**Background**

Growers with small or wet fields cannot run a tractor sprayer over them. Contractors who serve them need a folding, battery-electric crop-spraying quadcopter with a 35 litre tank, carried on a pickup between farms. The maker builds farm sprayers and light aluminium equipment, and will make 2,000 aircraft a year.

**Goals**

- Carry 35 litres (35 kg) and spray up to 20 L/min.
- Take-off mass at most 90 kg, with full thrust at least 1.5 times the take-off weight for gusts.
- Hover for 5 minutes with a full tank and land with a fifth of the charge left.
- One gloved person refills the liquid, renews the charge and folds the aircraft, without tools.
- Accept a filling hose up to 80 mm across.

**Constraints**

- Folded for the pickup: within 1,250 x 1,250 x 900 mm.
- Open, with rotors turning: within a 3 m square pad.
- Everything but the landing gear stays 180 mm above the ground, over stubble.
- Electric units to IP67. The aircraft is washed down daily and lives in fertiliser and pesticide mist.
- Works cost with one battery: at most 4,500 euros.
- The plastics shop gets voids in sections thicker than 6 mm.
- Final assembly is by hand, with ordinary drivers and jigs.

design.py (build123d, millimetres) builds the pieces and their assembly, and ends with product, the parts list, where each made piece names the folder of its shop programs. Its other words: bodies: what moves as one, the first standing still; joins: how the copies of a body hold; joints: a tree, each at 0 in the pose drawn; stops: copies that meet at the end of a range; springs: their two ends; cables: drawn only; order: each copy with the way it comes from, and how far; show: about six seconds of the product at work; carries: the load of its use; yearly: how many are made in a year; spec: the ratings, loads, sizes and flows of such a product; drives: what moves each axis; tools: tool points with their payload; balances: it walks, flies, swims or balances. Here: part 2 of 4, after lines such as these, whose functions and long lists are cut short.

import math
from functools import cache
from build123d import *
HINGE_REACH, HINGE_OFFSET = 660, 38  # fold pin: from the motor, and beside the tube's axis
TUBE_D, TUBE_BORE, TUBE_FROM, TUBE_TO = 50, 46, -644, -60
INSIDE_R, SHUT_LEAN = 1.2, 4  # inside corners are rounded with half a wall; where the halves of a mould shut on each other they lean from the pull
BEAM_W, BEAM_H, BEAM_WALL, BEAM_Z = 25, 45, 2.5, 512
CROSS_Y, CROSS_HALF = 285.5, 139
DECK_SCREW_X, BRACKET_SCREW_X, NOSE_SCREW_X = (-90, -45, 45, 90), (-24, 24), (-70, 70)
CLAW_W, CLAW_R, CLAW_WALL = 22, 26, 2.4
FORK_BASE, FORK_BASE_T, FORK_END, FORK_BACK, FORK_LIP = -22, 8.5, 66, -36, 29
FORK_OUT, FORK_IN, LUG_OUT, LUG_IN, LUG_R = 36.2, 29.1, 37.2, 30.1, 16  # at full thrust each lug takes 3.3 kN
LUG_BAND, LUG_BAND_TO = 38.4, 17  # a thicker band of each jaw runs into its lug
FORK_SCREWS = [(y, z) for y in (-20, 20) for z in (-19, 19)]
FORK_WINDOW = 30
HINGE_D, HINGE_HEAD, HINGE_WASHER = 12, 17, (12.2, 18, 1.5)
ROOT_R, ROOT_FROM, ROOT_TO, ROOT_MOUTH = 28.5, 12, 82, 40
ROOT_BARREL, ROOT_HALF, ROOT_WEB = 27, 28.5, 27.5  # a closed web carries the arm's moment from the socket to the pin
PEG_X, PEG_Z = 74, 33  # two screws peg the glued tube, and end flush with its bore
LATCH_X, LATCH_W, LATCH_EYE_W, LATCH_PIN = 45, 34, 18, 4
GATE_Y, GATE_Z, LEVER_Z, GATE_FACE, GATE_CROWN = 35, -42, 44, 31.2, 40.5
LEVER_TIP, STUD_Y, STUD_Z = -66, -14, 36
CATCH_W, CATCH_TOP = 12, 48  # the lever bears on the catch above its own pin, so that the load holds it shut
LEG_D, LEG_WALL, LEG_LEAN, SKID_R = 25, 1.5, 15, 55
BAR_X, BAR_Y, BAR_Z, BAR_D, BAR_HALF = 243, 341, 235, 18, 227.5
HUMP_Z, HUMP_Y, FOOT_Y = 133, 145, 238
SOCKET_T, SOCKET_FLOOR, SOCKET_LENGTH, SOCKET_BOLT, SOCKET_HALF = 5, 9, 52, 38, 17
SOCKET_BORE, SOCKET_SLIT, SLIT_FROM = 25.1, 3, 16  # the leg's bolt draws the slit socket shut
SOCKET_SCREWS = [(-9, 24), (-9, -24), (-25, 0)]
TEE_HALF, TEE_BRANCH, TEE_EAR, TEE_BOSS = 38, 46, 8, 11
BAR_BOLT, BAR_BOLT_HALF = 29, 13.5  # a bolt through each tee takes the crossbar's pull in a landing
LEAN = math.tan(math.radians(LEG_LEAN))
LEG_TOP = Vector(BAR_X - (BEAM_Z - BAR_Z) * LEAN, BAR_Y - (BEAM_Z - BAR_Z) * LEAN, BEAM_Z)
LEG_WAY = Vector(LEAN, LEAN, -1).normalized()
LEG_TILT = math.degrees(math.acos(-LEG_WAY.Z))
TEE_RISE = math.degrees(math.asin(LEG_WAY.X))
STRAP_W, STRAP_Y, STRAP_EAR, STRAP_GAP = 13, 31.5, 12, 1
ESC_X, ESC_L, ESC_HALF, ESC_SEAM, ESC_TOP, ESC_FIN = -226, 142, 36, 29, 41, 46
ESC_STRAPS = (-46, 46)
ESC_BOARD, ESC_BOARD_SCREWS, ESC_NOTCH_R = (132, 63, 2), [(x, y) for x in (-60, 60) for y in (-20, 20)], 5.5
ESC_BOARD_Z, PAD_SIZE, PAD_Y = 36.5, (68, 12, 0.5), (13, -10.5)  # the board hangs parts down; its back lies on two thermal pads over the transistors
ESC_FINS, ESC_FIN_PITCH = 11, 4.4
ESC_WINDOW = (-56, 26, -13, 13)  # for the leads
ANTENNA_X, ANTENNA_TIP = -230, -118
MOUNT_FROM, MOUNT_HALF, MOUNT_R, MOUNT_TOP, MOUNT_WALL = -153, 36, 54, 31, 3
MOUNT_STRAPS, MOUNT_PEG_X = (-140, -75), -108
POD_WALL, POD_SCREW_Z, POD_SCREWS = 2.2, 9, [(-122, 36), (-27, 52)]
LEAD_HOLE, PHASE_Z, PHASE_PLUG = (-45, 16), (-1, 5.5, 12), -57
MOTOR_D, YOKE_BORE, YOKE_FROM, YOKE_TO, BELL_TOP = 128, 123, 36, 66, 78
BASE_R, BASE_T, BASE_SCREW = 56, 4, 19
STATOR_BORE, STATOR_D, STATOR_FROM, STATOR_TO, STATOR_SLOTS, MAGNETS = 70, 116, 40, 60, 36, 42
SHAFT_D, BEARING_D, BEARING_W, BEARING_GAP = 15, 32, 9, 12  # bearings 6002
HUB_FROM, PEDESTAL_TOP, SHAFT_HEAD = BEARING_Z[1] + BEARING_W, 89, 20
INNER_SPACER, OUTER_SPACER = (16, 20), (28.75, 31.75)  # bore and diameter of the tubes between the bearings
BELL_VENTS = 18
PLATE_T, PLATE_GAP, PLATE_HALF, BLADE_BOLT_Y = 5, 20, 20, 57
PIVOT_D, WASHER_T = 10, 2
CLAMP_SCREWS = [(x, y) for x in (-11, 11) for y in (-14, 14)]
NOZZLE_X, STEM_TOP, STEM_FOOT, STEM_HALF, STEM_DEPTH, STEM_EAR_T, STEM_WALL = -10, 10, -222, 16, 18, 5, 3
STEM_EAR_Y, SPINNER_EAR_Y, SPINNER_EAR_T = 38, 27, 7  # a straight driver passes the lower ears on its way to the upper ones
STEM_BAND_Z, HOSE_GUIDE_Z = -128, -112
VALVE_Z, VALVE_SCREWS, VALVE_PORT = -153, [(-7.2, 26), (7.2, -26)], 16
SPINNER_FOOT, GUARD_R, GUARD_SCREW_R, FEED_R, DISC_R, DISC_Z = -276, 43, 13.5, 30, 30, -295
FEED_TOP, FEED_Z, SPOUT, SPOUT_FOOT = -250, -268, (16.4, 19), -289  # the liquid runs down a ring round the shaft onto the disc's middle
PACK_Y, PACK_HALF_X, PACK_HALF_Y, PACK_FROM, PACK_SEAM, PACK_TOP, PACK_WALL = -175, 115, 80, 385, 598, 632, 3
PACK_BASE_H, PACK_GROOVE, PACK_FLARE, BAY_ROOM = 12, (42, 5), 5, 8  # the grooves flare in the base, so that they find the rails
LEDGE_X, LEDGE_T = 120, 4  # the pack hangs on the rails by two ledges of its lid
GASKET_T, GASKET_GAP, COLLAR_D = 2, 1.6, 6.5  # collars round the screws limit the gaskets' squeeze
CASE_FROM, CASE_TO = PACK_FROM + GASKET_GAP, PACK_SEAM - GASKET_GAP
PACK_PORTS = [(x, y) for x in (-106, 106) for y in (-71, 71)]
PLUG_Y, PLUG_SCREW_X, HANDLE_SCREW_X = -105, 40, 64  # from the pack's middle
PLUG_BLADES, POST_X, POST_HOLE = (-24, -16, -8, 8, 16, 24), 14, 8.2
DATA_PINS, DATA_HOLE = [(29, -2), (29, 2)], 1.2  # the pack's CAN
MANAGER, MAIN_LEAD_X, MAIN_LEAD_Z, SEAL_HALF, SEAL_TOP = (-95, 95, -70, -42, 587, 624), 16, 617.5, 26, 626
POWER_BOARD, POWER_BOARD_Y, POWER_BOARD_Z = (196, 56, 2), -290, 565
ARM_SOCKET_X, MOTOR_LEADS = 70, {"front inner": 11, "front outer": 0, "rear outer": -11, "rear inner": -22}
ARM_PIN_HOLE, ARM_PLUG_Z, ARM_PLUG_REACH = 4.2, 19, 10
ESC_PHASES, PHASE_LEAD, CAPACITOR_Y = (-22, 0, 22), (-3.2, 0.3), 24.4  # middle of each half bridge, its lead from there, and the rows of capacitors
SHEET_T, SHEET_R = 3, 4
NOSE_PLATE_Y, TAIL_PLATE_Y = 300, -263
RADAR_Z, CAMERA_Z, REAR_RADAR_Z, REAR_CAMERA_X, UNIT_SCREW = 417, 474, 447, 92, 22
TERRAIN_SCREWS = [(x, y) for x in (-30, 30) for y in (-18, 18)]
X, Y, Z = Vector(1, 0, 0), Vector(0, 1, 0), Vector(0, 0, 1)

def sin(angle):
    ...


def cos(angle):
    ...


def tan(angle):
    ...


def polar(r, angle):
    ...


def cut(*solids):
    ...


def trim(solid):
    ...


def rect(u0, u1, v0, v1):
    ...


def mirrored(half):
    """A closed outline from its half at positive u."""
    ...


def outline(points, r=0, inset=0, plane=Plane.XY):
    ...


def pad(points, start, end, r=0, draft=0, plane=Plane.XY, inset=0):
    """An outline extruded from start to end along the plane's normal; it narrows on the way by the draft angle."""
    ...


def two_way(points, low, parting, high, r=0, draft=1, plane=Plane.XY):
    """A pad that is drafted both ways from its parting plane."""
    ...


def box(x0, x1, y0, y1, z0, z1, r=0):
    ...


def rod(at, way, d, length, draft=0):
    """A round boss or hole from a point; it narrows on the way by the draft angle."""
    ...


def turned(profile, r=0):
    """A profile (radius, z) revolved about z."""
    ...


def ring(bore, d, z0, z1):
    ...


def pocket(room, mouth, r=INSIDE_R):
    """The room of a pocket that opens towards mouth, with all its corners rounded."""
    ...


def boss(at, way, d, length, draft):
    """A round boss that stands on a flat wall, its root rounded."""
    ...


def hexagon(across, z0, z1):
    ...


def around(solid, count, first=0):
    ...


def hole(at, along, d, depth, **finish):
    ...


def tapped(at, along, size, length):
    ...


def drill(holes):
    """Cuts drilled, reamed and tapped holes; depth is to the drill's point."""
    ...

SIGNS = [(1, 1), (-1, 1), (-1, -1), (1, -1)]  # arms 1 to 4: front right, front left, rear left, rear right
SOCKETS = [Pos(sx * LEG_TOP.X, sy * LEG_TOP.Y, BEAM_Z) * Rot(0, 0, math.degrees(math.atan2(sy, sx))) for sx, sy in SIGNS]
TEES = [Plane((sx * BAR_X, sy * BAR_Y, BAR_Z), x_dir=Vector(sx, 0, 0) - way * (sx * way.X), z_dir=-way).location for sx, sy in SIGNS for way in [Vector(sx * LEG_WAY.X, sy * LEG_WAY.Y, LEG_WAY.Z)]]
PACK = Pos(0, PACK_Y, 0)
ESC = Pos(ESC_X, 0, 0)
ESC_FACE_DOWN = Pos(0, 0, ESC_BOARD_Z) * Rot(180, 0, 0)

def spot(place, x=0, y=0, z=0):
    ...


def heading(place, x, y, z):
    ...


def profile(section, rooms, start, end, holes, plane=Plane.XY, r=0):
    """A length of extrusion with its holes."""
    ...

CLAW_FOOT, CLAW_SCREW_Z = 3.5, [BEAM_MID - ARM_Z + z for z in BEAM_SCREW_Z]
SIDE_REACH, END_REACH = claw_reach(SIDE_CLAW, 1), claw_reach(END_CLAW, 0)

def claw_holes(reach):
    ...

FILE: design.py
@cache
def claw_moulding(reach):
    out, half = CLAW_R + 4, CLAW_W / 2
    lip = [(reach - out, out, out - 1), (reach + 13, out, 1), (reach + 13, out + 4, 1), (reach + 17, out + 4, 1), (reach + 17, CLAW_R - 1)]
    mouth = [(reach - CLAW_R, CLAW_R, CLAW_R - 1), (reach + 14, CLAW_R, 2), (reach + 18, CLAW_R + 2), (reach + 30, CLAW_R + 2)]
    steps = [13.4 + (reach - CLAW_R - 13.4) * k / 3 for k in range(4)]
    rim = lambda x, z0: z0 + (19 - z0) * x / (reach - 20) - CLAW_WALL
    with BuildPart() as claw:
        add(two_way([(0, 28, 2), (reach - 20, 19), (reach - 20, -19), (0, -35, 2)], -half, 0, half, 0, 0.7, Plane.XZ))
        add(two_way([*lip, *[(x, -z, *r) for x, z, *r in reversed(lip)]], -half, 0, half, 0, 0.7, Plane.XZ))
        fillet([edge for edge in claw.edges(Select.NEW) if edge.bounding_box().size.Y > half / 2], INSIDE_R)
        for way in (1, -1):
            cut(pad([*mouth, *[(x, -z, *r) for x, z, *r in reversed(mouth)]], 0, way * CLAW_W, 0, -1, Plane.XZ))
            cut(*[pad([(CLAW_FOOT, z - 3.6, 0), (11, z - 3.6), (11, z + 3.6), (CLAW_FOOT, z + 3.6, 0)], 0, way * CLAW_W, INSIDE_R, -0.5, Plane.XZ) for z in CLAW_SCREW_Z])  # traps for the nuts
            cells = [rect(CLAW_FOOT, 11, CLAW_SCREW_Z[1] + 6, rim(11, 28)), rect(CLAW_FOOT, 11, CLAW_SCREW_Z[0] + 6, CLAW_SCREW_Z[1] - 6)]
            for x0, x1 in zip(steps, steps[1:]):
                x1 += 4 if x1 == steps[-1] else -CLAW_WALL
                cells += [[(x0, 1.1), (x1, 1.1), (x1, rim(x1, 28)), (x0, rim(x0, 28))], [(x0, -rim(x0, 35)), (x1, -rim(x1, 35)), (x1, -1.1), (x0, -1.1)]]
            jaw = rod((reach, -way * half, 0), Y * way, 2 * CLAW_R + 7, half, -1)
            cut(*[pocket(pad(cell, way * half, way * CLAW_WALL / 2, 0, 1, Plane.XZ) - jaw, Y * -way) for cell in cells])
    return claw.part


def make_side_claw():
    with BuildPart() as claw:
        add(claw_moulding(SIDE_REACH))
        drill(claw_holes(SIDE_REACH))
    return claw.part


def make_end_claw():
    with BuildPart() as claw:
        add(claw_moulding(END_REACH))
        drill(claw_holes(END_REACH))
    return claw.part


# ---- Arm hinge and latch
@cache
def fork_casting():
    plan = [(FORK_BASE - 1.1, FORK_BACK), (FORK_END + 1, FORK_BACK), (FORK_END, FORK_LIP, 4), (26, FORK_LIP, 6), (12, HINGE_OFFSET + LUG_R, 15), (FORK_BASE - 0.3, HINGE_OFFSET + LUG_R, 2)]
    reach = HINGE_OFFSET + LUG_R - FORK_BACK + 2
    with BuildPart() as fork:
        add(pad(plan, -40, 40))
        trim(pad(mirrored([(LUG_BAND - 8.5, FORK_BASE - 3), (LUG_BAND, FORK_BASE + 5.5), (LUG_BAND, LUG_BAND_TO), (FORK_OUT, LUG_BAND_TO + 4), (FORK_OUT, 80)]), FORK_BACK, FORK_BACK + reach, 0, 0.6, Plane.ZX))
        cut(pad(rect(-FORK_IN, FORK_IN, FORK_BASE + FORK_BASE_T, 90), -ROOT_R, FORK_BACK + reach, 1, -0.55, Plane.ZX))
        for x in (LATCH_X - 13, LATCH_X + 13):  # ribs that end in the gate's eyes
            rib = pad([(FORK_BACK, -50), (GATE_Y + 7, GATE_Z - 7, 6.5), (GATE_Y + 7, GATE_Z + 7, 6.5), (FORK_BACK, -33)], x - 5, x + 5, 0, 0, Plane.YZ)
            add(rib & pad(rect(-60, -20, x - 3.6, x + 3.6), FORK_BACK, GATE_Y + 8, 0, 0.6, Plane.ZX))
        catch = pad([(FORK_BACK, 34), (FORK_BACK, CATCH_TOP), (FORK_BACK + 6, CATCH_TOP - 0.2, 1), (FORK_BACK + 12, 34)], LATCH_X - CATCH_W, LATCH_X + CATCH_W, 0, 0, Plane.YZ)
        add(catch & pad(rect(30, 60, LATCH_X - CATCH_W / 2, LATCH_X + CATCH_W / 2), FORK_BACK, FORK_BACK + 13, 0, 1.5, Plane.ZX))
        cut(pad(mirrored([(22, 56), (22, LUG_BAND_TO + 2), (34, LUG_BAND_TO + 2), (34, FORK_BASE + 8), (29, FORK_BASE + 3)]), FORK_BACK, FORK_BACK + 3, 2, 3, Plane.ZX))  # panel in the back
        cut(rod((LATCH_X, FORK_BACK, 32.5), Y, 4.5, 9, 3))  # core under the catch
    return fork.part


LUG_FROM, LUG_END, LUG_MILL = HINGE_OFFSET - 10, 24, 10
FORK_SEAT = FORK_BASE + FORK_BASE_T - 1  # of the screws' heads
LUG_CUT = rect(FORK_SEAT, 26 + LUG_MILL, -LUG_IN, LUG_IN)
FORK_HOLES = [hole((0, HINGE_OFFSET, LUG_OUT), -Z, HINGE_D - 0.2, 2 * LUG_OUT + 7, ream=HINGE_D), hole((LATCH_X + 17, GATE_Y, GATE_Z), -X, LATCH_PIN - 0.2, 38, ream=LATCH_PIN - 0.03),
              tapped((LATCH_X, STUD_Y, STUD_Z), -Z, 4, 9)]


def make_fork():
    with BuildPart() as fork:
        add(fork_casting())
        cut(box(-30, FORK_BASE, -60, 60, -60, 60), rod((FORK_BASE, 0, 0), X, FORK_WINDOW, FORK_BASE_T + 1))
        for y, z in FORK_SCREWS:
            cut(rod((FORK_BASE, y, z), X, 6.6, FORK_BASE_T), rod((FORK_SEAT, y, z), X, 11, 3))
        cut(pad(LUG_CUT, -LUG_FROM, -60, LUG_MILL / 2 + 0.5, 0, Plane.XZ))
        cut(*[pad(rect(-40, LUG_END + LUG_MILL / 2, side * LUG_OUT, side * 50), -LUG_FROM, -60, LUG_MILL / 2, 0, Plane.XZ) for side in (-1, 1)])
        drill(FORK_HOLES)
    return fork.part


ROOT_SEAT = TUBE_FROM + HINGE_REACH
WEB_PLAN = [(ROOT_FROM + 1, 3), (54, 3), (54, 14, 4), (27, 30.3), (7, 47.4), (-9, 29)]
WEB_POCKET = [(1.2, 25, 2.2), (16, 13, 4), (45, 13.5, 1.2), (23.5, 26.2, 4), (13.8, 35.4, 3)]
ROOT_HOLES = [hole((0, HINGE_OFFSET, ROOT_HALF), -Z, HINGE_D - 0.2, 2 * ROOT_HALF + 7, ream=HINGE_D + 0.03), *[tapped((PEG_X, 0, side * PEG_Z), Z * -side, 5, 10) for side in (-1, 1)]]


def root_core():
    """The die's slide. It forms the tube's socket, and a mouth that runs out through the web at a flat angle, so that the leads meet no edge when the arm folds."""
    return rod((ROOT_TO, 0, 0), -X, TUBE_D - 0.45, ROOT_TO - ROOT_SEAT, 0.6) + rod((ROOT_SEAT + 1, 0, 0), -X, ROOT_MOUTH, 25, 2)


@cache
def root_casting():
    with BuildPart() as root:
        add(rod((ROOT_FROM, 0, 0), X, 2 * ROOT_R, ROOT_TO - ROOT_FROM))
        add(rod((ROOT_TO - 5, 0, 0), X, 2 * ROOT_R + 2, 5))
        trim(two_way(rect(ROOT_FROM, ROOT_TO, -40, 40), -32, 0, 32, 0, 0.7))
        for way in (Z, -Z):
            add([rod((0, HINGE_OFFSET, 0), way, ROOT_BARREL, ROOT_HALF, 0.7), rod((PEG_X, 0, 0), way, 11, PEG_Z, 1)])
        add(two_way(WEB_PLAN, -ROOT_WEB, 0, ROOT_WEB, 0, 0.7))
        for way in (1, -1):
            cut(rod((0, HINGE_OFFSET, 0), Z * way, HINGE_D - 1.4, ROOT_HALF, -1))
            cut(pad(WEB_POCKET, 0, way * ROOT_HALF, 0, -1.3) - [rod((ROOT_SEAT, 0, 0), along, 2 * ROOT_R + 1, length, draft) for along, length, draft in ((X, 40, 0), (-X, 20, 18))])
        cut(root_core())
    return root.part


def make_arm_root():
    with BuildPart() as root:
        add(root_casting())
        r = TUBE_D / 2 + 0.05
        cut(Rot(0, 90, 0) * turned([(0, ROOT_SEAT), (r, ROOT_SEAT), (r, ROOT_TO - 1), (r + 1, ROOT_TO), (0, ROOT_TO)]))
        drill(ROOT_HOLES)
    return root.part


SLEEVE_R, SLEEVE_LENGTH = HINGE_D / 2 - 0.01, 2 * LUG_OUT - 0.2
SLEEVE_HEAD = [(HINGE_HEAD / 2, 0), (HINGE_HEAD / 2, 2.5), (HINGE_HEAD / 2 - 0.5, 3), (0, 3)]
SLEEVE_HOLES = [tapped((0, 0, -SLEEVE_LENGTH), Z, 8, 14.5)]


def make_pivot_sleeve():
    with BuildPart() as sleeve:
        with BuildSketch(Plane.XZ):
            Polygon((0, -SLEEVE_LENGTH), (SLEEVE_R - 0.3, -SLEEVE_LENGTH), (SLEEVE_R, 0.3 - SLEEVE_LENGTH), (SLEEVE_R, 0), *SLEEVE_HEAD, align=None)
        revolve(axis=Axis.Z)
        drill(SLEEVE_HOLES)
        cut(box(-HINGE_HEAD, HINGE_HEAD, -0.75, 0.75, 1.5, 3))  # for a screwdriver
    return sleeve.part


GATE_HOLES = [hole((LATCH_EYE_W / 2, GATE_Y, z), -X, LATCH_PIN - 0.2, LATCH_EYE_W + 4, ream=LATCH_PIN + 0.03) for z in (GATE_Z, LEVER_Z)] + [tapped((0, GATE_CROWN, 0), -Y, 8, 12)]
LEVER_WINDOW = rect(-CATCH_W / 2 - 1, CATCH_W / 2 + 1, FORK_BACK - 0.1, FORK_BACK + 10)
LEVER_HOLES = [hole((LATCH_W / 2, GATE_Y, LEVER_Z), -X, LATCH_PIN - 0.2, LATCH_W + 4, ream=LATCH_PIN - 0.03)]


@cache
def gate_casting():
    eye, wide = LATCH_EYE_W / 2, LATCH_W / 2
    with BuildPart() as gate:
        add(pad([(GATE_FACE, -38), (GATE_FACE, 40), (GATE_Y + 1.5, 40), (GATE_CROWN, 10, 8), (GATE_CROWN, -10, 8), (GATE_Y + 1.5, -38)], -wide, wide, 0, 0, Plane.YZ))
        add([rod((-wide, GATE_Y, z), X, 10, LATCH_W) for z in (GATE_Z, LEVER_Z)])
        add([pad([(GATE_Y, z - 4), (GATE_Y + 6, z - 2, 1), (GATE_Y + 6, z + 2, 1), (GATE_Y, z + 4)], -wide, wide, 0, 0, Plane.YZ) for z in (-22, 22)])
        add(pad([(GATE_Y - 2, GATE_Z), (GATE_Y - 2, GATE_Z - 13, 1.5), (GATE_Y + 2, GATE_Z - 13, 1.5), (GATE_Y + 2, GATE_Z)], -wide, wide, 0, 0, Plane.YZ))  # heel: the open stop
        trim(two_way(mirrored([(eye, -60), (eye, -32, 1), (wide, -32, 2), (wide, 35, 2), (eye, 35, 1), (eye, 55)]), -GATE_Y - 8, -GATE_Y, 8 - GATE_Y, 0, 1.5, Plane.XZ))
    return gate.part


def make_latch_gate():
    with BuildPart() as gate:
        add(gate_casting())
        drill(GATE_HOLES)
    return gate.part


@cache
def lever_casting():
    eye, wide, under, top = LATCH_EYE_W / 2 + 0.3, LATCH_W / 2, LEVER_Z - 2.5, LEVER_Z + 2
    with BuildPart() as lever:
        add(box(-wide, wide, LEVER_TIP - 2, GATE_Y + 14, under, top))
        add(rod((-wide, GATE_Y, LEVER_Z), X, 11, LATCH_W))
        add(pad([(6, under + 1), (7, STUD_Z - 0.25), (11, STUD_Z - 0.25), (12, under + 1)], -wide, wide, 0, 0, Plane.YZ))  # it lies on this rib when shut
        plan = mirrored([(wide - 3, LEVER_TIP, 6), (wide, -40, 6), (wide, GATE_Y + 13, 2), (eye, GATE_Y + 13, 1), (eye, GATE_Y - 7, 1)])
        trim(two_way(plan, 28, LEVER_Z, 52, 0, 1.5))
        cut(rod((0, STUD_Y, under), Z, 11, 6, -2), pad(LEVER_WINDOW, top, under, 0.8, -15))
    return lever.part


def make_latch_lever():
    with BuildPart() as lever:
        add(lever_casting())
        drill(LEVER_HOLES)
    return lever.part


# ---- Landing gear
def skid_points():
    """The corners of the right skid's centre line, from the front socket to the rear one."""
    top = LEG_TOP + LEG_WAY * SOCKET_FLOOR
    low = LEG_D / 2
    side = lambda y, z: Vector(BAR_X + (BAR_Z - z) * LEAN, y, z)
    front = [top, side(BAR_Y + (BAR_Z - low) * LEAN, low), side(FOOT_Y, low), side(HUMP_Y, HUMP_Z)]
    return front + [Vector(p.X, -p.Y, p.Z) for p in reversed(front)]


SKID_HOLES = [hole(spot(s, *(Vector(sin(LEG_TILT), 0, -cos(LEG_TILT)) * SOCKET_BOLT + Y * LEG_D / 2)), heading(s, 0, -1, 0), 4.5, LEG_D + 3) for s in (SOCKETS[0], SOCKETS[3])]


def make_skid():
    points = skid_points()
    with BuildPart() as skid:
        with BuildLine():
            FilletPolyline(*points, radius=SKID_R)
        with BuildSketch(Plane(points[0], z_dir=LEG_WAY)):
            Circle(LEG_D / 2)
            Circle(LEG_D / 2 - LEG_WALL, mode=Mode.SUBTRACT)
        sweep()
        drill(SKID_HOLES)
    return skid.part


SOCKET_AXIS = Rot(0, 180 - LEG_TILT, 0)  # its z runs down the leg
SOCKET_HOLES = [hole(spot(SOCKET_AXIS, 0, SOCKET_HALF, SOCKET_BOLT), -Y, 4.5, 37), *[hole((x, y, 0), -Z, 5.5, SOCKET_T + 2) for x, y in SOCKET_SCREWS]]


@cache
def socket_casting():
    with BuildPart() as socket:
        add(SOCKET_AXIS * rod((0, 0, -10), Z, 33.5, SOCKET_LENGTH + 10, 0.9))
        add(SOCKET_AXIS * pad(rect(-5, 5, -17.5, 17.5), -5, SOCKET_LENGTH - 6, 1, 0.7))
        add(SOCKET_AXIS * pad(rect(-19.2, -12, -3.5, 3.5), -5, 26, 2, 1))  # rib under the flange
        cut(box(-60, 60, -60, 60, 0, 30))
        flange = [(21, -12, 8), (21, 12, 8), (6, 35, 7), (-7, 35, 7), (-35, 7, 7), (-35, -7, 7), (-7, -35, 7), (6, -35, 7)]
        add(Solid.make_loft([outline(flange), outline(flange, inset=0.15, plane=Plane((SOCKET_T * tan(LEG_TILT), 0, -SOCKET_T)))], ruled=True))
        cut(SOCKET_AXIS * rod((0, 0, SOCKET_FLOOR), Z, LEG_D - 1.4, SOCKET_LENGTH, -0.7), SOCKET_AXIS * rod((0, 0, -10), Z, 20, SOCKET_FLOOR + 11, -1.5))
        cut(SOCKET_AXIS * pad(rect(0, 20, -SOCKET_SLIT / 2, SOCKET_SLIT / 2), SLIT_FROM, SOCKET_LENGTH + 1, 0, -0.7))
    return socket.part


def make_leg_socket():
    with BuildPart() as socket:
        add(socket_casting())
        r = SOCKET_BORE / 2
        cut(SOCKET_AXIS * turned([(0, SOCKET_FLOOR), (r, SOCKET_FLOOR), (r, SOCKET_LENGTH - 0.5), (r + 0.5, SOCKET_LENGTH), (0, SOCKET_LENGTH)]))
        drill(SOCKET_HOLES)
    return socket.part


TEE_WAY = Vector(-cos(TEE_RISE), 0, sin(TEE_RISE))
TEE_EARS = [Vector(-20, 0, TEE_HALF - 6), Vector(-20, 0, 6 - TEE_HALF), TEE_WAY * (TEE_BRANCH - 7) + TEE_WAY.cross(Y) * 16]
TEE_GAP = 0.6  # of each shell from the middle, so that the screws squeeze the tubes


def tee_shell(side, screw_hole, high):
    """Half of the clamp that joins a crossbar to a leg."""
    way, branch = Y * side, Plane((0, 0, 0), x_dir=TEE_WAY, z_dir=Y)
    with BuildPart() as shell:
        add(rod((0, 0, -TEE_HALF), Z, LEG_D + 6, 2 * TEE_HALF) & pad(rect(-30, 30, -TEE_HALF, TEE_HALF), -side * TEE_GAP, -side * 20, 0, 1, Plane.XZ))
        add(rod((0, 0, 0), TEE_WAY, BAR_D + 6, TEE_BRANCH) & pad(rect(0, TEE_BRANCH, -30, 30), side * TEE_GAP, side * 20, 0, 1, branch))
        add([rod(ear + way * TEE_GAP, way, 10.5, high - TEE_GAP, 2) for ear in TEE_EARS])
        add(rod(TEE_WAY * BAR_BOLT + way * BAR_BOLT_HALF, -way, 11, 6, -2))
        cut(rod((0, 0, -TEE_HALF), Z, LEG_D, 2 * TEE_HALF), rod((0, 0, 0), TEE_WAY, BAR_D, TEE_BRANCH + 1))
        cut(*[rod(ear + way * high, -way, screw_hole, high, 0.6) for ear in TEE_EARS], rod(TEE_WAY * BAR_BOLT + way * BAR_BOLT_HALF, -way, 4.3, 7, 0.6))
    return shell.part


def make_tee_cap():
    return tee_shell(1, 4.7, TEE_EAR)


def make_tee_back():
    return tee_shell(-1, 3.5, TEE_BOSS)


BAR_HOLES = [hole(spot(tee, *(TEE_WAY * BAR_BOLT + Y * BAR_D / 2)) - Vector(0, BAR_Y, BAR_Z), heading(tee, 0, -1, 0), 4.2, BAR_D + 3) for tee in TEES[:2]]


def make_crossbar():
    with BuildPart() as bar:
        with BuildSketch(Plane.YZ):
            Circle(BAR_D / 2)
            Circle(BAR_D / 2 - LEG_WALL, mode=Mode.SUBTRACT)
        extrude(amount=BAR_HALF, both=True)
        drill(BAR_HOLES)
    return bar.part


CLIP_HALF, CLIP_FOOT = 42, -BAR_D / 2 + 0.4  # its feet stand clear of the radar, so that the screws squeeze the bar
CLIP_SECTION = mirrored([(BAR_D / 2, BAR_D / 2, 8.9), (BAR_D / 2, CLIP_FOOT), (24, CLIP_FOOT), (24, CLIP_FOOT + 3, 0.5), (12, CLIP_FOOT + 3, 1), (12, 12, 11.5)])
CLIP_HOLES = [hole((x, y, CLIP_FOOT + 3), -Z, 4.5, 6) for x, y in TERRAIN_SCREWS]


def make_radar_clip():
    return profile(CLIP_SECTION, [], -CLIP_HALF, CLIP_HALF, CLIP_HOLES, Plane.YZ)


# ---- Arm: straps, speed controller, motor mount
def make_strap():
    with BuildPart() as strap:
        add(rod((-STRAP_W / 2, 0, 0), X, TUBE_D + 7, STRAP_W))
        trim(pad(rect(-STRAP_W / 2, STRAP_W / 2, -40, 40), -STRAP_GAP, -32, 0, 1))
        for side in (-1, 1):
            add(pad(rect(-5.5, 5.5, side * 24, side * (STRAP_Y + 5.5)), -STRAP_GAP, -STRAP_EAR, 5, 2))
            cut(rod((0, side * STRAP_Y, -STRAP_GAP), -Z, 4.5, STRAP_EAR, -1.5))
        cut(rod((-STRAP_W, 0, 0), X, TUBE_D, 2 * STRAP_W))
    return strap.part


ESC_PLAN = rect(-ESC_L / 2, ESC_L / 2, -ESC_HALF, ESC_HALF)
ESC_BOSSES = [(x, side * STRAP_Y) for x in ESC_STRAPS for side in (-1, 1)]


def make_controller_saddle():
    wall = 2.5
    cradle, posts = rod((-ESC_L / 2, 0, 0), X, TUBE_D + 2 * wall, ESC_L), [rod((x, y, STRAP_GAP), Z, 10, ESC_SEAM - STRAP_GAP, 0.7) for x, y in ESC_BOSSES]
    with BuildPart() as saddle:
        add(pad(ESC_PLAN, STRAP_GAP, ESC_SEAM, 6, 1))
        add(posts)
        cut(pocket(pad(ESC_PLAN, ESC_SEAM, STRAP_GAP + wall, 6, 0.7, inset=wall) - cradle - posts, Z))
        cut(rod((-ESC_L, 0, 0), X, TUBE_D, 2 * ESC_L), *[rod((x, y, STRAP_GAP), Z, 4.4, ESC_SEAM, -0.5) for x, y in ESC_BOSSES])
        cut(pad(rect(*ESC_WINDOW), 15, 30, 5, -1))
    return saddle.part


LID_CEILING, LID_BOSS = ESC_TOP - 2.5, 13
LID_HOLES = [*[tapped((x, y, ESC_SEAM), Z, 4, LID_BOSS + 2) for x, y in ESC_BOSSES], *[tapped((x, y, ESC_BOARD_Z), Z, 3, 5.5) for x, y in ESC_BOARD_SCREWS]]
PAD_PLAN = rect(-PAD_SIZE[0] / 2, PAD_SIZE[0] / 2, -PAD_SIZE[1] / 2, PAD_SIZE[1] / 2)
PADS = [Pos(0, -y, ESC_BOARD_Z) for y in PAD_Y]


@cache
def lid_casting():
    roof = ESC_TOP - 0.5
    with BuildPart() as lid:
        add(pad(ESC_PLAN, ESC_SEAM, ESC_TOP, 6, 4, inset=0.5))
        add([rod((x, y, ESC_SEAM), Z, 9.6, LID_BOSS, 2) for x, y in ESC_BOSSES])
        cut(pad(ESC_PLAN, ESC_SEAM, LID_CEILING, 6, 3, inset=3.2) - [rod((x, y, ESC_SEAM), Z, 8.6, LID_BOSS, -2) for x, y in ESC_BOSSES])
        for x, y in ESC_BOARD_SCREWS:
            add([rod((x, y, ESC_BOARD_Z), Z, 7, 3, -4), rod((x, y, ESC_FIN), -Z, 6.8, ESC_FIN - roof, -4)])
        add([pad(rect(-66, -32, y - 2.2, y + 2.2), roof, ESC_FIN, 1.5, 6) for y in (-20, -10, 0, 10, 20)])
        add(pad(rect(-28, -2, -23, 23), roof, ESC_TOP + 1.5, 3, 6))  # for the name plate
        for y in (ESC_FIN_PITCH * (k - (ESC_FINS - 1) / 2) for k in range(ESC_FINS)):
            add(pad(rect(2, 66 if abs(y) < 14 else 54, y - 1.15, y + 1.15), roof, ESC_FIN, 0, 4))
        add([place * pad(PAD_PLAN, PAD_SIZE[2], 3, 1, -6) for place in PADS])  # reach down to the thermal pads
    return lid.part


def make_controller_lid():
    with BuildPart() as lid:
        add(lid_casting())
        drill(LID_HOLES)
    return lid.part


def board(size, holes):
    """A bare laminate; holes are (x, y, diameter)."""
    with BuildPart() as laminate:
        with BuildSketch():
            Rectangle(*size[:2])
            for x, y, d in holes:
                with Locations((x, y)):
                    Circle(d / 2, mode=Mode.SUBTRACT)
        extrude(amount=size[2])
    return laminate.part


def make_controller_board():
    return board(ESC_BOARD, [*[(x, y, 3.2) for x, y in ESC_BOARD_SCREWS], *[(x, y, 2 * ESC_NOTCH_R) for x, y in ESC_BOSSES]])


def make_thermal_pad():
    with BuildPart() as putty:
        add(pad(PAD_PLAN, 0, PAD_SIZE[2], 1))
    return putty.part


def make_potting():
    """It is poured into the lid, round the board, its parts and the ends of its leads."""
    x, y, face = ESC_BOARD[0] / 2 - 0.5, ESC_BOARD[1] / 2 - 0.3, ESC_BOARD_Z - ESC_BOARD[2]
    with BuildPart() as potting:
        add(pad(ESC_PLAN, ESC_SEAM + 0.1, LID_CEILING + 1, 6, inset=2.4))
        cut(lid_casting(), ESC_FACE_DOWN * make_controller_board(), *copies(make_thermal_pad(), PADS), box(-x, x, -y, y, face - 4.5, face))
        cut(ESC_FACE_DOWN * box(-53, 23, -12, 12, -1.2, 0))  # the leads' soldered ends
        cut(*[box(-33, 33, side * CAPACITOR_Y - 5.5, side * CAPACITOR_Y + 5.5, ESC_SEAM, face) for side in (-1, 1)])  # the capacitors' cans stand out of it
    return max(potting.part.solids(), key=lambda solid: solid.volume)


POWER_BOARD_SCREWS, SOCKET_Y = [(x, -CROSS_Y - POWER_BOARD_Y) for x in DECK_SCREW_X], PACK_Y + PLUG_Y - POWER_BOARD_Y
ARM_SOCKETS = [(sx * ARM_SOCKET_X, MOTOR_LEADS[f"{'front' if sy > 0 else 'rear'} {lead}"]) for sx, sy in SIGNS for lead in ("inner", "outer")]


def make_power_board():
    return board(POWER_BOARD, [*[(x, y, 4.3) for x, y in POWER_BOARD_SCREWS], *[(x, SOCKET_Y, POST_HOLE) for x in (-POST_X, POST_X)], *[(x, SOCKET_Y + y, DATA_HOLE) for x, y in DATA_PINS],
                               *[(x, y, ARM_PIN_HOLE) for x, y in ARM_SOCKETS]])


BASE_SCREWS = [(x, y) for x in (-BASE_SCREW, BASE_SCREW) for y in (-BASE_SCREW, BASE_SCREW)]
MOUNT_HOLES = [*[tapped((x, side * STRAP_Y, STRAP_GAP), Z, 4, 14) for x in MOUNT_STRAPS for side in (-1, 1)], *[tapped((NOZZLE_X, side * STEM_EAR_Y, STEM_TOP), Z, 4, 11) for side in (-1, 1)],
               *[tapped((x, side * y, POD_SCREW_Z), Y * -side, 3, 7) for x, y in POD_SCREWS for side in (-1, 1)]]

@cache
def mount_casting():
    under, height = MOUNT_TOP - MOUNT_WALL, MOUNT_TOP - STRAP_GAP
    neck, (pod_x, pod_y) = rect(MOUNT_FROM, -30, -MOUNT_HALF, MOUNT_HALF), POD_SCREWS[1]
    with BuildPart() as mount:
        add([pad(neck, STRAP_GAP, MOUNT_TOP, 3, 1), rod((0, 0, STRAP_GAP), Z, 2 * MOUNT_R, height, 1)])
        add([pad(rect(pod_x - 4.5, pod_x + 4.5, side * 40, side * (pod_y + 0.05)), STRAP_GAP, under, 1.5, 1) for side in (-1, 1)])
        bosses = [pad(rect(pod_x - 4, pod_x + 4, side * 42, side * 60), STRAP_GAP, under, 1.5, -1.5) for side in (-1, 1)]
        cut(pad(neck, STRAP_GAP, under, 3, 2, inset=2.2), rod((0, 0, STRAP_GAP), Z, 2 * MOUNT_R - 4.4, under - STRAP_GAP, 2) - bosses)
        add([pad(rect(x - 1.5, x + 1.5, -MOUNT_HALF + 2, MOUNT_HALF - 2), STRAP_GAP, under + 1, 0, -2) for x in (*MOUNT_STRAPS, MOUNT_PEG_X)])
        for side in (-1, 1):
            add([rod((x, side * (STRAP_Y - 0.5), STRAP_GAP), Z, 8.4, height - 1, -1.5) & pad(neck, STRAP_GAP, MOUNT_TOP, 3, 1, inset=0.2) for x in (*MOUNT_STRAPS, POD_SCREWS[0][0])])
            add(rod((NOZZLE_X, side * STEM_EAR_Y, STEM_TOP), Z, 8, under - STEM_TOP + 1, -2))
            add(pad(rect(NOZZLE_X - STEM_DEPTH, NOZZLE_X + STEM_DEPTH, side * 26, side * 29), STEM_TOP, under + 1, 1, -1.5))  # keeps the stem from rocking
        cut(rod((MOUNT_FROM - 1, 0, 0), X, TUBE_D, TUBE_TO - MOUNT_FROM + 2))
        add(rod((MOUNT_PEG_X, 0, under + 1), -Z, 6, 7, 3))  # clocks the mount on the tube
        cut(*[rod((x, y, under), Z, d, MOUNT_WALL, -3) for x, y, d in [(0, 0, BEARING_D - 4), (LEAD_HOLE[0], 0, LEAD_HOLE[1]), *[(x, y, 5.5) for x, y in BASE_SCREWS]]])
    return mount.part


def make_motor_mount():
    with BuildPart() as mount:
        add(mount_casting())
        drill(MOUNT_HOLES)
    return mount.part


# ---- Motor: a bell with magnets turns round a wound stator
STOCK = 0.5  # left on die castings for the lathe
BASE_HOLES = [tapped((x, y, MOUNT_TOP), Z, 5, 11) for x, y in BASE_SCREWS]
BASE_LIP, SEAT_R, BEARING_SEAT = HUB_FROM + 2, STATOR_BORE / 2 - 0.03, BEARING_D - 0.02


@cache
def base_casting():
    foot, flange = MOUNT_TOP - STOCK, MOUNT_TOP + BASE_T
    with BuildPart() as base:
        add(turned([(BEARING_D / 2 - 0.3, foot), (BASE_R + 0.6, foot), (BASE_R + 0.4, flange), (SEAT_R + 3.2, flange, 0.8), (SEAT_R + 3, STATOR_FROM + STOCK), (SEAT_R + 0.8, STATOR_FROM + STOCK), (SEAT_R + 0.3, STATOR_TO),
                    (SEAT_R - 2.2, STATOR_TO), (SEAT_R - 3.2, flange, 1), (20.4, flange, 1), (19.4, BASE_LIP), (13.9, BASE_LIP), (14, HUB_FROM - STOCK), (BEARING_D / 2 - 1.1, HUB_FROM - STOCK)]))
        add(around(pad(rect(19, SEAT_R - 1.5, -4.6, 4.6), flange - 1, flange + 14, 0, 3), 4, 45))
        add(around(pad(rect(19, SEAT_R - 1.5, -1.8, 1.8), flange - 1, STATOR_TO - 4, 0, 2), 4))
        cut(rod((LEAD_HOLE[0] - 1, 0, foot), Z, LEAD_HOLE[1] - 2, BASE_T + 1, -3), *[rod((x, y, foot), Z, 3.9, 12, 2) for x, y in BASE_SCREWS])
    return base.part


def make_motor_base():
    with BuildPart() as base:
        add(base_casting())
        cut(rod((0, 0, MOUNT_TOP), -Z, 130, 2), ring(2 * BASE_R, 130, 25, 40), ring(2 * SEAT_R, 90, STATOR_FROM, 70))
        cut(turned([(0, MOUNT_TOP), (BEARING_D / 2 + 0.4, MOUNT_TOP), (BEARING_SEAT / 2, MOUNT_TOP + 0.4), (BEARING_SEAT / 2, HUB_FROM), (0, HUB_FROM)]))
        drill(BASE_HOLES)
    return base.part


SHAFT_HOLES = [tapped((0, 0, MOUNT_TOP + 0.3), Z, 6, 15)]


def make_motor_shaft():
    r, foot = SHAFT_D / 2, MOUNT_TOP + 0.3
    with BuildPart() as shaft:
        with BuildSketch(Plane.XZ):
            Polygon((0, foot), (r - 0.5, foot), (r, foot + 0.5), (r, HUB_FROM), (r + 0.02, HUB_FROM + 0.3), (r + 0.02, PEDESTAL_TOP), (SHAFT_HEAD / 2 - 0.03, PEDESTAL_TOP),
                    (SHAFT_HEAD / 2 - 0.03, PEDESTAL_TOP + 3.5), (SHAFT_HEAD / 2 - 0.5, PEDESTAL_TOP + 4), (0, PEDESTAL_TOP + 4), align=None)
        revolve(axis=Axis.Z)
        drill(SHAFT_HOLES)
    return shaft.part


def make_inner_spacer():
    with BuildPart() as spacer:
        add(ring(*INNER_SPACER, 0, BEARING_GAP))
    return spacer.part


def make_outer_spacer():
    with BuildPart() as spacer:
        add(ring(*OUTER_SPACER, 0, BEARING_GAP))
    return spacer.part


def make_magnet_yoke():
    bore, r = YOKE_BORE / 2, MOTOR_D / 2
    with BuildPart() as yoke:
        with BuildSketch(Plane.XZ):
            Polygon((bore, YOKE_FROM), (r, YOKE_FROM), (r, YOKE_TO - 0.4), (r - 0.4, YOKE_TO), (bore + 0.5, YOKE_TO), (bore, YOKE_TO - 0.5), align=None)
        revolve(axis=Axis.Z)
    return yoke.part


BELL_HOLES = [tapped((x, y, PEDESTAL_TOP), -Z, 5, 12.5) for x, y in CLAMP_SCREWS]
SPIGOT_R, SPIGOT_FROM, VENT_TOP, BELL_RIM = YOKE_BORE / 2 - 0.04, YOKE_TO - 4, YOKE_TO + 6, BELL_TOP - 3


@cache
def bell_casting():
    r, top = MOTOR_D / 2, PEDESTAL_TOP + STOCK
    with BuildPart() as bell:
        add(turned([(SHAFT_D / 2 - 0.9, BELL_RIM), (SHAFT_D / 2 - 0.4, HUB_FROM - STOCK), (10, HUB_FROM - STOCK), (10.2, BASE_LIP + 2), (11.5, BASE_LIP + 3), (12, BELL_RIM, 1), (r - 5, VENT_TOP + 0.5, 1), (r - 4.5, SPIGOT_FROM), (SPIGOT_R + 0.4, SPIGOT_FROM),
                    (SPIGOT_R + 0.6, YOKE_TO - STOCK), (r + 0.4, YOKE_TO - STOCK), (r + 0.6, BELL_RIM - 1), (r - 1.5, BELL_RIM + 0.8), (24.5, BELL_TOP, 1.5), (24, top), (21.5, top), (21, BELL_TOP + 0.5, 1), (12.5, BELL_TOP + 0.5, 1), (12, top), (SHAFT_D / 2 - 0.4, top)]))
        for x, y in CLAMP_SCREWS:
            add([Rot(0, 0, math.degrees(math.atan2(y, x))) * pad(rect(11, 22.5, -5, 5), BELL_TOP, top, 0, 2), rod((x, y, BELL_RIM + 1), -Z, 9.5, 5, 3)])
            cut(rod((x, y, top), -Z, 3.9, 14, 2))
        add(around(pad(rect(11, r - 4, -1.3, 1.3), BELL_RIM + 0.4, YOKE_TO + 1, 0, 2), 6, 180 / BELL_VENTS + 20))  # fan blades
        cut(*around(pad(rect(r - 8, r + 3, -6.5, 6.5), SPIGOT_FROM - 1, VENT_TOP, 0, 3), BELL_VENTS))
    return bell.part


def make_motor_bell():
    r = MOTOR_D / 2
    with BuildPart() as bell:
        add(bell_casting())
        cut(turned([(SPIGOT_R, 50), (70, 50), (70, 80), (r, 80), (r, YOKE_TO), (SPIGOT_R, YOKE_TO)]), rod((0, 0, PEDESTAL_TOP), Z, 60, 2), rod((0, 0, HUB_FROM), -Z, 30, 2), rod((0, 0, 50), Z, SHAFT_D, 50))
        drill(BELL_HOLES)
    return bell.part


PLATE_PLAN = mirrored([(14, -BLADE_BOLT_Y - 17, 10), (PLATE_HALF, -BLADE_BOLT_Y + 4, 12), (16, -34, 14), (PLATE_HALF + 1, -14, 10), (PLATE_HALF + 1, 14, 10), (16, 34, 14), (PLATE_HALF, BLADE_BOLT_Y - 4, 12), (14, BLADE_BOLT_Y + 17, 10)])
PLATE_CUTS = [(0, 0, SHAFT_HEAD + 0.2), *[(x, y, 5.5) for x, y in CLAMP_SCREWS], *[(0, side * 33, 10) for side in (-1, 1)]]
PLATE_HOLES = [hole((0, side * BLADE_BOLT_Y, PLATE_T), -Z, PIVOT_D - 0.2, PLATE_T + 6, ream=PIVOT_D) for side in (-1, 1)]


def make_blade_plate():
    with BuildPart() as plate:
        with BuildSketch():
            add(Face(outline(PLATE_PLAN)))
            for x, y, d in PLATE_CUTS:
                with Locations((x, y)):
                    Circle(d / 2, mode=Mode.SUBTRACT)
        extrude(amount=PLATE_T)
        drill(PLATE_HOLES)
    return plate.part


# ---- Nozzle: x from its own axis
STEM_HOLES = [hole((0, side * y, z), -Z, d, STEM_EAR_T + 3) for side in (-1, 1) for y, z, d in ((STEM_EAR_Y, STEM_TOP, 4.5), (SPINNER_EAR_Y, STEM_FOOT + 4, 3.4))] + [hole((-10, 0, STEM_FOOT), Z, 10, 9)]


@cache
def stem_moulding():
    band = [(STEM_HALF + out, STEM_BAND_Z + z) for out, z in ((0, 3), (0.8, 2), (0.8, -2), (0, -3))]
    edge = mirrored([(STEM_EAR_Y + 6, STEM_TOP, 1), (STEM_EAR_Y + 6, STEM_TOP - STEM_EAR_T, 1), (STEM_HALF, STEM_TOP - STEM_EAR_T, 2), *band, (STEM_HALF, STEM_FOOT + 4, 1), (SPINNER_EAR_Y + 5, STEM_FOOT + 4, 1), (SPINNER_EAR_Y + 5, STEM_FOOT, 1)])
    flank = [(STEM_DEPTH, STEM_TOP + 1), (STEM_DEPTH, STEM_FOOT - 1), (-30, STEM_FOOT - 1), (-34, -204, 4), (-STEM_DEPTH, -168, 50), (-STEM_DEPTH, STEM_TOP + 1)]
    inside = STEM_HALF - STEM_WALL - 0.2
    with BuildPart() as stem:
        add(two_way(edge, -35, 0, STEM_DEPTH, 0, 0.6, Plane.YZ))
        trim(pad(flank, -50, 50, 0, 0, Plane.XZ))
        cut(*[pad([(sx * 20, sy * (STEM_EAR_Y - 7)), (sx * 6, sy * (STEM_EAR_Y + 7)), (sx * 20, sy * (STEM_EAR_Y + 7))], 0, STEM_TOP + 1) for sx, sy in SIGNS])  # the upper ears taper, to clear the pod's bosses
        cut(pocket(pad(rect(-inside, inside, STEM_FOOT + 4, STEM_TOP - 3.5), -STEM_WALL / 2, -36, 1.5, -0.6, Plane.YZ), -X))
        levels = [STEM_TOP - 2, -30, -70, HOSE_GUIDE_Z, VALVE_Z, -196, STEM_FOOT + 2]
        cut(*[pocket(pad(rect(-inside, inside, low + 1.5, high - 1.5), STEM_WALL / 2, 20, 1.5, -0.6, Plane.YZ), X) for high, low in zip(levels, levels[1:])])
        add([rod((0, side * (STEM_HALF - 1), VALVE_Z), Y * side, 10, 2, 20) for side in (-1, 1)])  # round boss on each flank
        reach = STEM_DEPTH + VALVE_PORT
        add(pad(rect(-7.5, 7.5, HOSE_GUIDE_Z - 1.3, HOSE_GUIDE_Z + 1.3), STEM_DEPTH - 1, reach + 4, 0, 0.6, Plane.YZ))  # fork that guides the hose
        cut(pad([(reach - 4.1, -4.1, 4), (reach + 5, -4.3), (reach + 5, 4.3), (reach - 4.1, 4.1, 4)], HOSE_GUIDE_Z - 3, HOSE_GUIDE_Z + 3))
        for y, z in VALVE_SCREWS:
            add(boss((STEM_WALL / 2, y, VALVE_Z + z), X, 7.4, STEM_DEPTH - STEM_WALL / 2, 1))
            cut(rod((STEM_DEPTH, y, VALVE_Z + z), -X, 2.5, STEM_DEPTH - 2, 0.5))
        cut(*[rod((0, 6, VALVE_Z + 12), way, 7, STEM_WALL, -2) for way in (X, -X)])  # for the valve's lead
    return stem.part


def make_nozzle_stem():
    with BuildPart() as stem:
        add(stem_moulding())
        drill(STEM_HOLES)
    return stem.part


GUARD_SCREWS = [polar(GUARD_SCREW_R, 60 + 120 * k) for k in range(3)]


def make_disc_guard():
    """Its top is at z = 0."""
    with BuildPart() as guard:
        add(turned([(SPOUT[1] / 2 + 0.2, 0), (19, 0), (18.9, -3), (SPOUT[1] / 2 + 0.3, -3)]))
        add(turned([(GUARD_R - 3, 0), (GUARD_R, 0), (GUARD_R - 0.3, -12), (GUARD_R - 2.7, -12)]))
        add(around(pad(rect(17, GUARD_R - 1, -3, 3), 0, -3, 0, 2), 6))
        cut(*[rod((x, y, 0), -Z, 3.4, 3) for x, y in GUARD_SCREWS])
    return guard.part


def make_spray_disc():
    """A dished disc with vanes; its underside is at z = 0. Throwing 5 L/min at 16000 rpm takes 0.12 N m."""
    with BuildPart() as disc:
        add(turned([(1.7, 0), (DISC_R - 4, 0), (DISC_R, 1.5), (DISC_R - 0.1, 3.5), (DISC_R - 4.5, 2.2), (7, 2.2, 1), (6.6, 10), (1.7, 10)]))
        add(around(pad(rect(SPOUT[1] / 2 + 1.5, DISC_R - 1, -0.8, 0.8), 1.5, 5.5, 0, 2), 18))
        cut(rod((0, 0, 3), Z, 8.12, 8) & box(-5, 3.06, -5, 5, 0, 12))
    return disc.part


# ---- Battery: origin on its upright middle line
def pack_plan(flare=0, lip=1):
    """lip is the radius at the grooves' mouths."""
    x, y, groove, deep = PACK_HALF_X, PACK_HALF_Y, PACK_GROOVE[0] / 2 + flare, PACK_HALF_X - PACK_GROOVE[1] - flare
    return mirrored([(x, -y, 6), (x, -groove, lip), (deep, -groove, 1), (deep, groove, 1), (x, groove, lip), (x, y, 6)])


def pack_section():
    """The ribbed extrusion round the cells, and its voids."""
    x, y, w, groove, deep = PACK_HALF_X, PACK_HALF_Y, PACK_WALL, PACK_GROOVE[0] / 2, PACK_HALF_X - PACK_GROOVE[1]
    ribs = [p for u in (24, 48, 72) for p in ((u - 8, y), (u - 7, y - 1), (u + 7, y - 1), (u + 8, y))]
    flute = [(deep, 13), (deep - 0.8, 12), (deep - 0.8, 4), (deep, 3)]
    quarter = [*ribs, (x, y, 6), (x, groove, 1), (deep, groove, 1), *flute]
    room = [(x - 14, y - w - 1), (x - 14, y - 14), (x - w, y - 14), (x - w, groove + w), (deep - w - 0.8, groove + w)]
    whole = lambda part: mirrored([*part, *[(p[0], -p[1], *p[2:]) for p in reversed(part)]])
    return whole(quarter), [whole(room)]


CASE_HOLES = [tapped((x, y, z), way, 4, 11) for x, y in PACK_PORTS for z, way in ((CASE_FROM, Z), (CASE_TO, -Z))]


def make_battery_case():
    return profile(*pack_section(), CASE_FROM, CASE_TO, CASE_HOLES)


def corner_post(x, y, reach=6.4):
    return rect(x - math.copysign(reach, x), x + math.copysign(15, x), y - math.copysign(reach, y), y + math.copysign(15, y))


GASKET_ROOM, GASKET_HOLE = pack_section()[1][0], COLLAR_D + 0.5


def make_pack_gasket():
    with BuildPart() as gasket:
        add(pad(pack_plan(), 0, GASKET_T))
        cut(pad(GASKET_ROOM, 0, GASKET_T, 1), *[rod((x, y, 0), Z, GASKET_HOLE, GASKET_T) for x, y in PACK_PORTS])
    return gasket.part


def base_body(wall=0, lip=1):
    """The base, or the room behind its wall; its grooves flare downward."""
    deep = PACK_BASE_H - wall
    return Solid.make_loft([outline(pack_plan(PACK_FLARE * z / PACK_BASE_H, lip), 0, wall + z * tan(1.5), Plane.XY.offset(PACK_FROM - z)) for z in (0, deep)], ruled=True)


def make_battery_base():
    foot = PACK_FROM - PACK_BASE_H
    ribs = [pad(rect(x - 1, x + 1, -PACK_HALF_Y, PACK_HALF_Y), foot + 2, PACK_FROM, 0, 1.5) for x in (-75, -45, -15, 15, 45, 75)]
    posts = [pad(corner_post(x, y), PACK_FROM, foot + 1, 5, -1.5) for x, y in PACK_PORTS]
    with BuildPart() as base:
        add(base_body())
        cut(*[pocket(room, Z) for room in (base_body(2.5, lip=0) - ribs - posts).solids()])
        for x, y in PACK_PORTS:
            add(rod((x, y, PACK_FROM), Z, COLLAR_D, GASKET_GAP))
            cut(rod((x, y, foot), Z, 8.4, PACK_BASE_H - 2.5, 1.5), rod((x, y, foot), Z, 4.5, PACK_BASE_H + GASKET_GAP))
    return base.part


PLUG_SEAT, HOOD_FROM = 618, 610
HOOD_TIP, HOOD_DRAFT, HOOD_BUFFER_X = -PACK_HALF_Y - 42, 5, (-24, 24)
HOOD = mirrored([(88, -60), (84, -PACK_HALF_Y - 12, 6), (44, HOOD_TIP, 8)])
HOOD_BUFFERS = [PACK * Pos(x, HOOD_TIP, HOOD_FROM) * Rot(90 - HOOD_DRAFT, 0, 0) for x in HOOD_BUFFER_X]
HAND_HOLLOW, HOLLOW_FLOOR, GRIP_HALF = rect(-56, 56, -38, 62), 592, 54  # room for a gloved hand round the handle
PACK_LID_HOLES = [hole((0, -58, PACK_TOP - 1), -Z, 4, 6)]  # for the gauge's lead


@cache
def battery_lid_moulding():
    wall, hood_top, back = 2.5, PACK_TOP - 3, (HOOD_FROM - PACK_SEAM) * tan(1) - PACK_HALF_Y
    posts = [pad(corner_post(x, y), PACK_SEAM, PACK_TOP - 1, 5, -0.7) for x, y in PACK_PORTS]
    cup = pocket(pad(HAND_HOLLOW, PACK_TOP - 1, HOLLOW_FLOOR - wall, 8, 2, inset=-wall), Z, INSIDE_R + wall)
    with BuildPart() as lid:
        add(pad(pack_plan(), PACK_SEAM, PACK_TOP, 0, 1))
        add(pad(HOOD, HOOD_FROM, hood_top, 0, HOOD_DRAFT))
        fillet([edge for edge in lid.edges(Select.NEW) if edge.center().Z > HOOD_FROM + 1], INSIDE_R)
        add([pad(rect(x - 11, x + 11, HOOD_TIP + 16, HOOD_TIP + 19.5), PACK_TOP - 4, PACK_TOP + 3, 0, 8) for x in HOOD_BUFFER_X])  # ridges on the hood
        add(pad(rect(-LEDGE_X, LEDGE_X, -24, 24), PACK_SEAM, PACK_SEAM + LEDGE_T, 1.5, 2))
        fillet([edge for edge in lid.edges(Select.NEW) if edge.length > PACK_GROOVE[0] / 2 and edge.center().Z > PACK_SEAM + 1], INSIDE_R)
        add(cup)
        cut(pocket(pad(pack_plan(lip=0), PACK_SEAM, PACK_TOP - wall, 0, 1, inset=wall) - cup - posts, -Z))
        cut(pocket(pad(HOOD, HOOD_FROM, hood_top - wall, 0, HOOD_DRAFT, inset=wall) & pad(rect(-99, 99, -140, back), HOOD_FROM, PACK_TOP, 0, 1), -Z))
        cut(pad(rect(-SEAL_HALF - 3, SEAL_HALF + 3, back - 3, back), HOOD_FROM, hood_top - wall, 0, 1))  # for the seal's lip
        cut(pad(rect(-SEAL_HALF, SEAL_HALF, -PACK_HALF_Y - 3, -PACK_HALF_Y + 6), PACK_SEAM, SEAL_TOP, 0, 1))  # for the seal round the plug's leads
        cut(pocket(pad(HAND_HOLLOW, PACK_TOP, HOLLOW_FLOOR, 8, 2), Z), pad(rect(-42, 42, -70, -46), PACK_TOP, PACK_TOP - 1, 2, 5))  # hollow for the fingers, seat of the charge gauge
        for x, y in PACK_PORTS:
            add(rod((x, y, CASE_TO), Z, COLLAR_D, GASKET_GAP))
            cut(rod((x, y, PACK_SEAM + wall), Z, 8, 40, -0.7), rod((x, y, CASE_TO), Z, 4.5, GASKET_GAP + wall + 1))
        for side in (-1, 1):
            add(boss((side * PLUG_SCREW_X, PLUG_Y, hood_top - wall), -Z, 7.3, hood_top - wall - PLUG_SEAT, 1))
            cut(rod((side * PLUG_SCREW_X, PLUG_Y, PLUG_SEAT), Z, 2.4, 8.5), rod((side * HANDLE_SCREW_X, 0, PACK_TOP), -Z, 4.5, wall))
    return lid.part


def make_battery_lid():
    with BuildPart() as lid:
        add(battery_lid_moulding())
        drill(PACK_LID_HOLES)
    return lid.part


def make_battery_handle():
    """Its underside is at z = 0."""
    plan = rect(-HANDLE_SCREW_X - 10, HANDLE_SCREW_X + 10, -15, 15)
    with BuildPart() as handle:
        add(pad(plan, 0, 14, 7, 14))
        cut(pocket(pad(plan, 0, 11.5, 7, 14, inset=2.7), -Z))
        for side in (-1, 1):
            add(boss((side * HANDLE_SCREW_X, 0, 11.5), -Z, 8.4, 11.5, 1))
            cut(rod((side * HANDLE_SCREW_X, 0, 0), Z, 3.5, 11.5, 0.6))
    return handle.part


def make_handle_grip():
    """A rounded rubber underside for the handle"""
    with BuildPart() as grip:
        add(pad([(-15, 0), (-14.5, -3, 3), (-6, -5, 16), (6, -5, 16), (14.5, -3, 3), (15, 0)], -GRIP_HALF - 1, GRIP_HALF + 1, 0, 0, Plane.YZ) & pad(rect(-GRIP_HALF, GRIP_HALF, -20, 20), 0, -6, 0, 5))
        add(pad(rect(2 - GRIP_HALF, GRIP_HALF - 2, -12.2, 12.2), 0, 2, 2, 14))
    return grip.part


def make_battery_bumper():
    """A rubber cap on a corner of the pack, which is its origin."""
    with BuildPart() as bumper:
        add(pad([(2.5, 2.5, 8.5), (-24, 2.5, 1), (-24, -12, 1), (-12, -24, 1), (2.5, -24, 1)], -22, 2, 0, 0))
        cut(pad([(0, 0, 6), (-30, 0), (-30, -30), (0, -30)], -23, 0))
    return bumper.part


# ---- Sheet pieces
DECK_PLAN, DECK_CUTS = rect(-98, 98, 250, 322), [(x, CROSS_Y, 4.5) for x in DECK_SCREW_X]


def make_deck():
    with BuildPart() as deck:
        with BuildSketch():
            add(Face(outline(DECK_PLAN, 8)))
            with Locations(*[c[:2] for c in DECK_CUTS]):
                Circle(DECK_CUTS[0][2] / 2, mode=Mode.SUBTRACT)
        extrude(amount=SHEET_T)
    return deck.part


# A hanger: its flange under a cross beam reaches from y to the bend; the plate's outline is (x, z), from the bend down and back
NOSE_HANGER = dict(flange=CROSS_Y - 11, plate=NOSE_PLATE_Y, half=33, edge=[(33, 392, 5), (-33, 392, 5)], screws=[(x, z) for x in (-UNIT_SCREW, UNIT_SCREW) for z in (RADAR_Z, CAMERA_Z)], beam=CROSS_Y)
TAIL_HANGER = dict(flange=-CROSS_Y - 11, plate=TAIL_PLATE_Y, half=33, edge=[(33, REAR_RADAR_Z + 20, 6), (122, REAR_RADAR_Z + 14, 4), (122, REAR_RADAR_Z - 14, 4), (-33, REAR_RADAR_Z - 28, 4)],
                   screws=[(c + x, REAR_RADAR_Z) for c in (0, REAR_CAMERA_X) for x in (-UNIT_SCREW, UNIT_SCREW)], beam=-CROSS_Y)


def hanger(flange, plate, half, edge, screws, beam):
    out, bend = plate + SHEET_T, SHEET_R + SHEET_T
    low = BEAM_Z - bend
    with BuildPart() as piece:
        add(pad([(flange, BEAM_Z), (out, BEAM_Z, bend), (out, low - 1), (plate, low - 1), (plate, BEAM_Z - SHEET_T, SHEET_R), (flange, BEAM_Z - SHEET_T)], -half, half, 0, 0, Plane.YZ))
        add(pad([(half, low), *edge, (-half, low)], -plate, -out, 0, 0, Plane.XZ))
        cut(*[rod((x, beam, BEAM_Z), -Z, 4.5, SHEET_T) for x in BRACKET_SCREW_X], *[rod((x, plate, z), Y, 3.4, SHEET_T) for x, z in screws])
    return piece.part


def make_nose_hanger():
    return hanger(**NOSE_HANGER)


def make_tail_hanger():
    return hanger(**TAIL_HANGER)


# ---- Bought parts
HEADS = {"ISO4762": {3: (5.5, 3, 2.5), 4: (7, 4, 3), 5: (8.5, 5, 4), 6: (10, 6, 5)}, "ISO7380": {3: (5.7, 1.65, 2), 4: (7.6, 2.2, 2.5), 5: (9.5, 2.75, 3), 6: (10.5, 3.3, 4), 8: (14, 4.4, 5)},
         "TAPPING": {2.9: (5.5, 2.4, 2), 4.2: (8, 3.5, 3)}}  # diameter, height, key


@cache
def screw(name):
    standard, size = name.split()
    d, length = (float(v) for v in size.lstrip("M").split("x"))
    across, high, key = HEADS[standard][d]
    r, head = d / 2, across / 2
    tip = [(0.1 * d, -length), (r, 0.8 * d - length)] if standard == "TAPPING" else [(r - 0.1 * d, -length), (r, 0.1 * d - length)]
    crown = {"ISO4762": [(head, 0.9 * high), (0.9 * head, high)], "ISO7380": [(head, 0.15 * high), (0.9 * head, 0.4 * high), (0.45 * head, high)], "TAPPING": [(head, 0.55 * high), (0.65 * head, high)]}[standard]
    with BuildPart() as piece:
        add(turned([(0, -length), *tip, (r, 0), (head, 0), *crown, (0, high)]))
        cut(hexagon(key, 0.45 * high, high + 1))
    return piece.part


def lock_nut(d, across, body, high):
    with BuildPart() as nut:
        add([hexagon(across, 0, body), rod((0, 0, body), Z, across - 0.6, high - body, 12)])
        cut(rod((0, 0, 0), Z, d, high))
    return nut.part


def make_arm_tube():
    """Carbon fibre tube, supplied cut and drilled; x as on the arm."""
    with BuildPart() as tube:
        with BuildSketch(Plane.YZ.offset(TUBE_FROM)):
            Circle(TUBE_D / 2)
            Circle(TUBE_BORE / 2, mode=Mode.SUBTRACT)
        extrude(amount=TUBE_TO - TUBE_FROM)
        cut(ESC * box(*ESC_WINDOW, 0, 30, 5))
        cut(rod((PEG_X - HINGE_REACH, 0, -30), Z, 5.1, 60), rod((MOUNT_PEG_X, 0, 0), Z, 6, 30), rod((ANTENNA_X, 0, 0), -Z, 8, 30))
    return tube.part


def make_stator():
    with BuildPart() as stator:
        add(ring(STATOR_BORE, STATOR_BORE + 10, STATOR_FROM, STATOR_TO))
        add(around(pad([(38, -1.8), (55.5, -1.8), (56.5, -4), (57.85, -4), (57.85, 4), (56.5, 4), (55.5, 1.8), (38, 1.8)], STATOR_FROM, STATOR_TO), STATOR_SLOTS))
    return stator.part


def make_winding():
    """Coils round the stator's teeth, and the ring of wires that links them."""
    with BuildPart() as winding:
        coil = pad(rect(-3.4, 3.4, STATOR_FROM - 3.5, STATOR_TO + 3.5), 41.5, 55, 0, -3.5, Plane.YZ) - box(30, 60, -1.8, 1.8, STATOR_FROM, STATOR_TO)
        add([*around(coil, STATOR_SLOTS), ring(81, 86, STATOR_FROM - 3, STATOR_FROM - 0.5)])
    return winding.part


def make_magnet_ring():
    with BuildPart() as magnets:
        add(ring(STATOR_D + 1, YOKE_BORE - 0.06, STATOR_FROM - 1, STATOR_TO + 1))
        cut(*around(box(57, 60.8, -0.6, 0.6, 30, 70), MAGNETS))
    return magnets.part


def make_blade_bolt():
    grip, r = 2 * PLATE_T + PLATE_GAP - 0.2, PIVOT_D / 2 - 0.02
    with BuildPart() as bolt:
        add(turned([(0, -grip - 11), (3.3, -grip - 11), (4, -grip - 10.3), (4, -grip), (r, -grip), (r, 0), (8, 0), (8, 3), (7, 4), (0, 4)]))
        cut(hexagon(5, 0.5, 5))
    return bolt.part
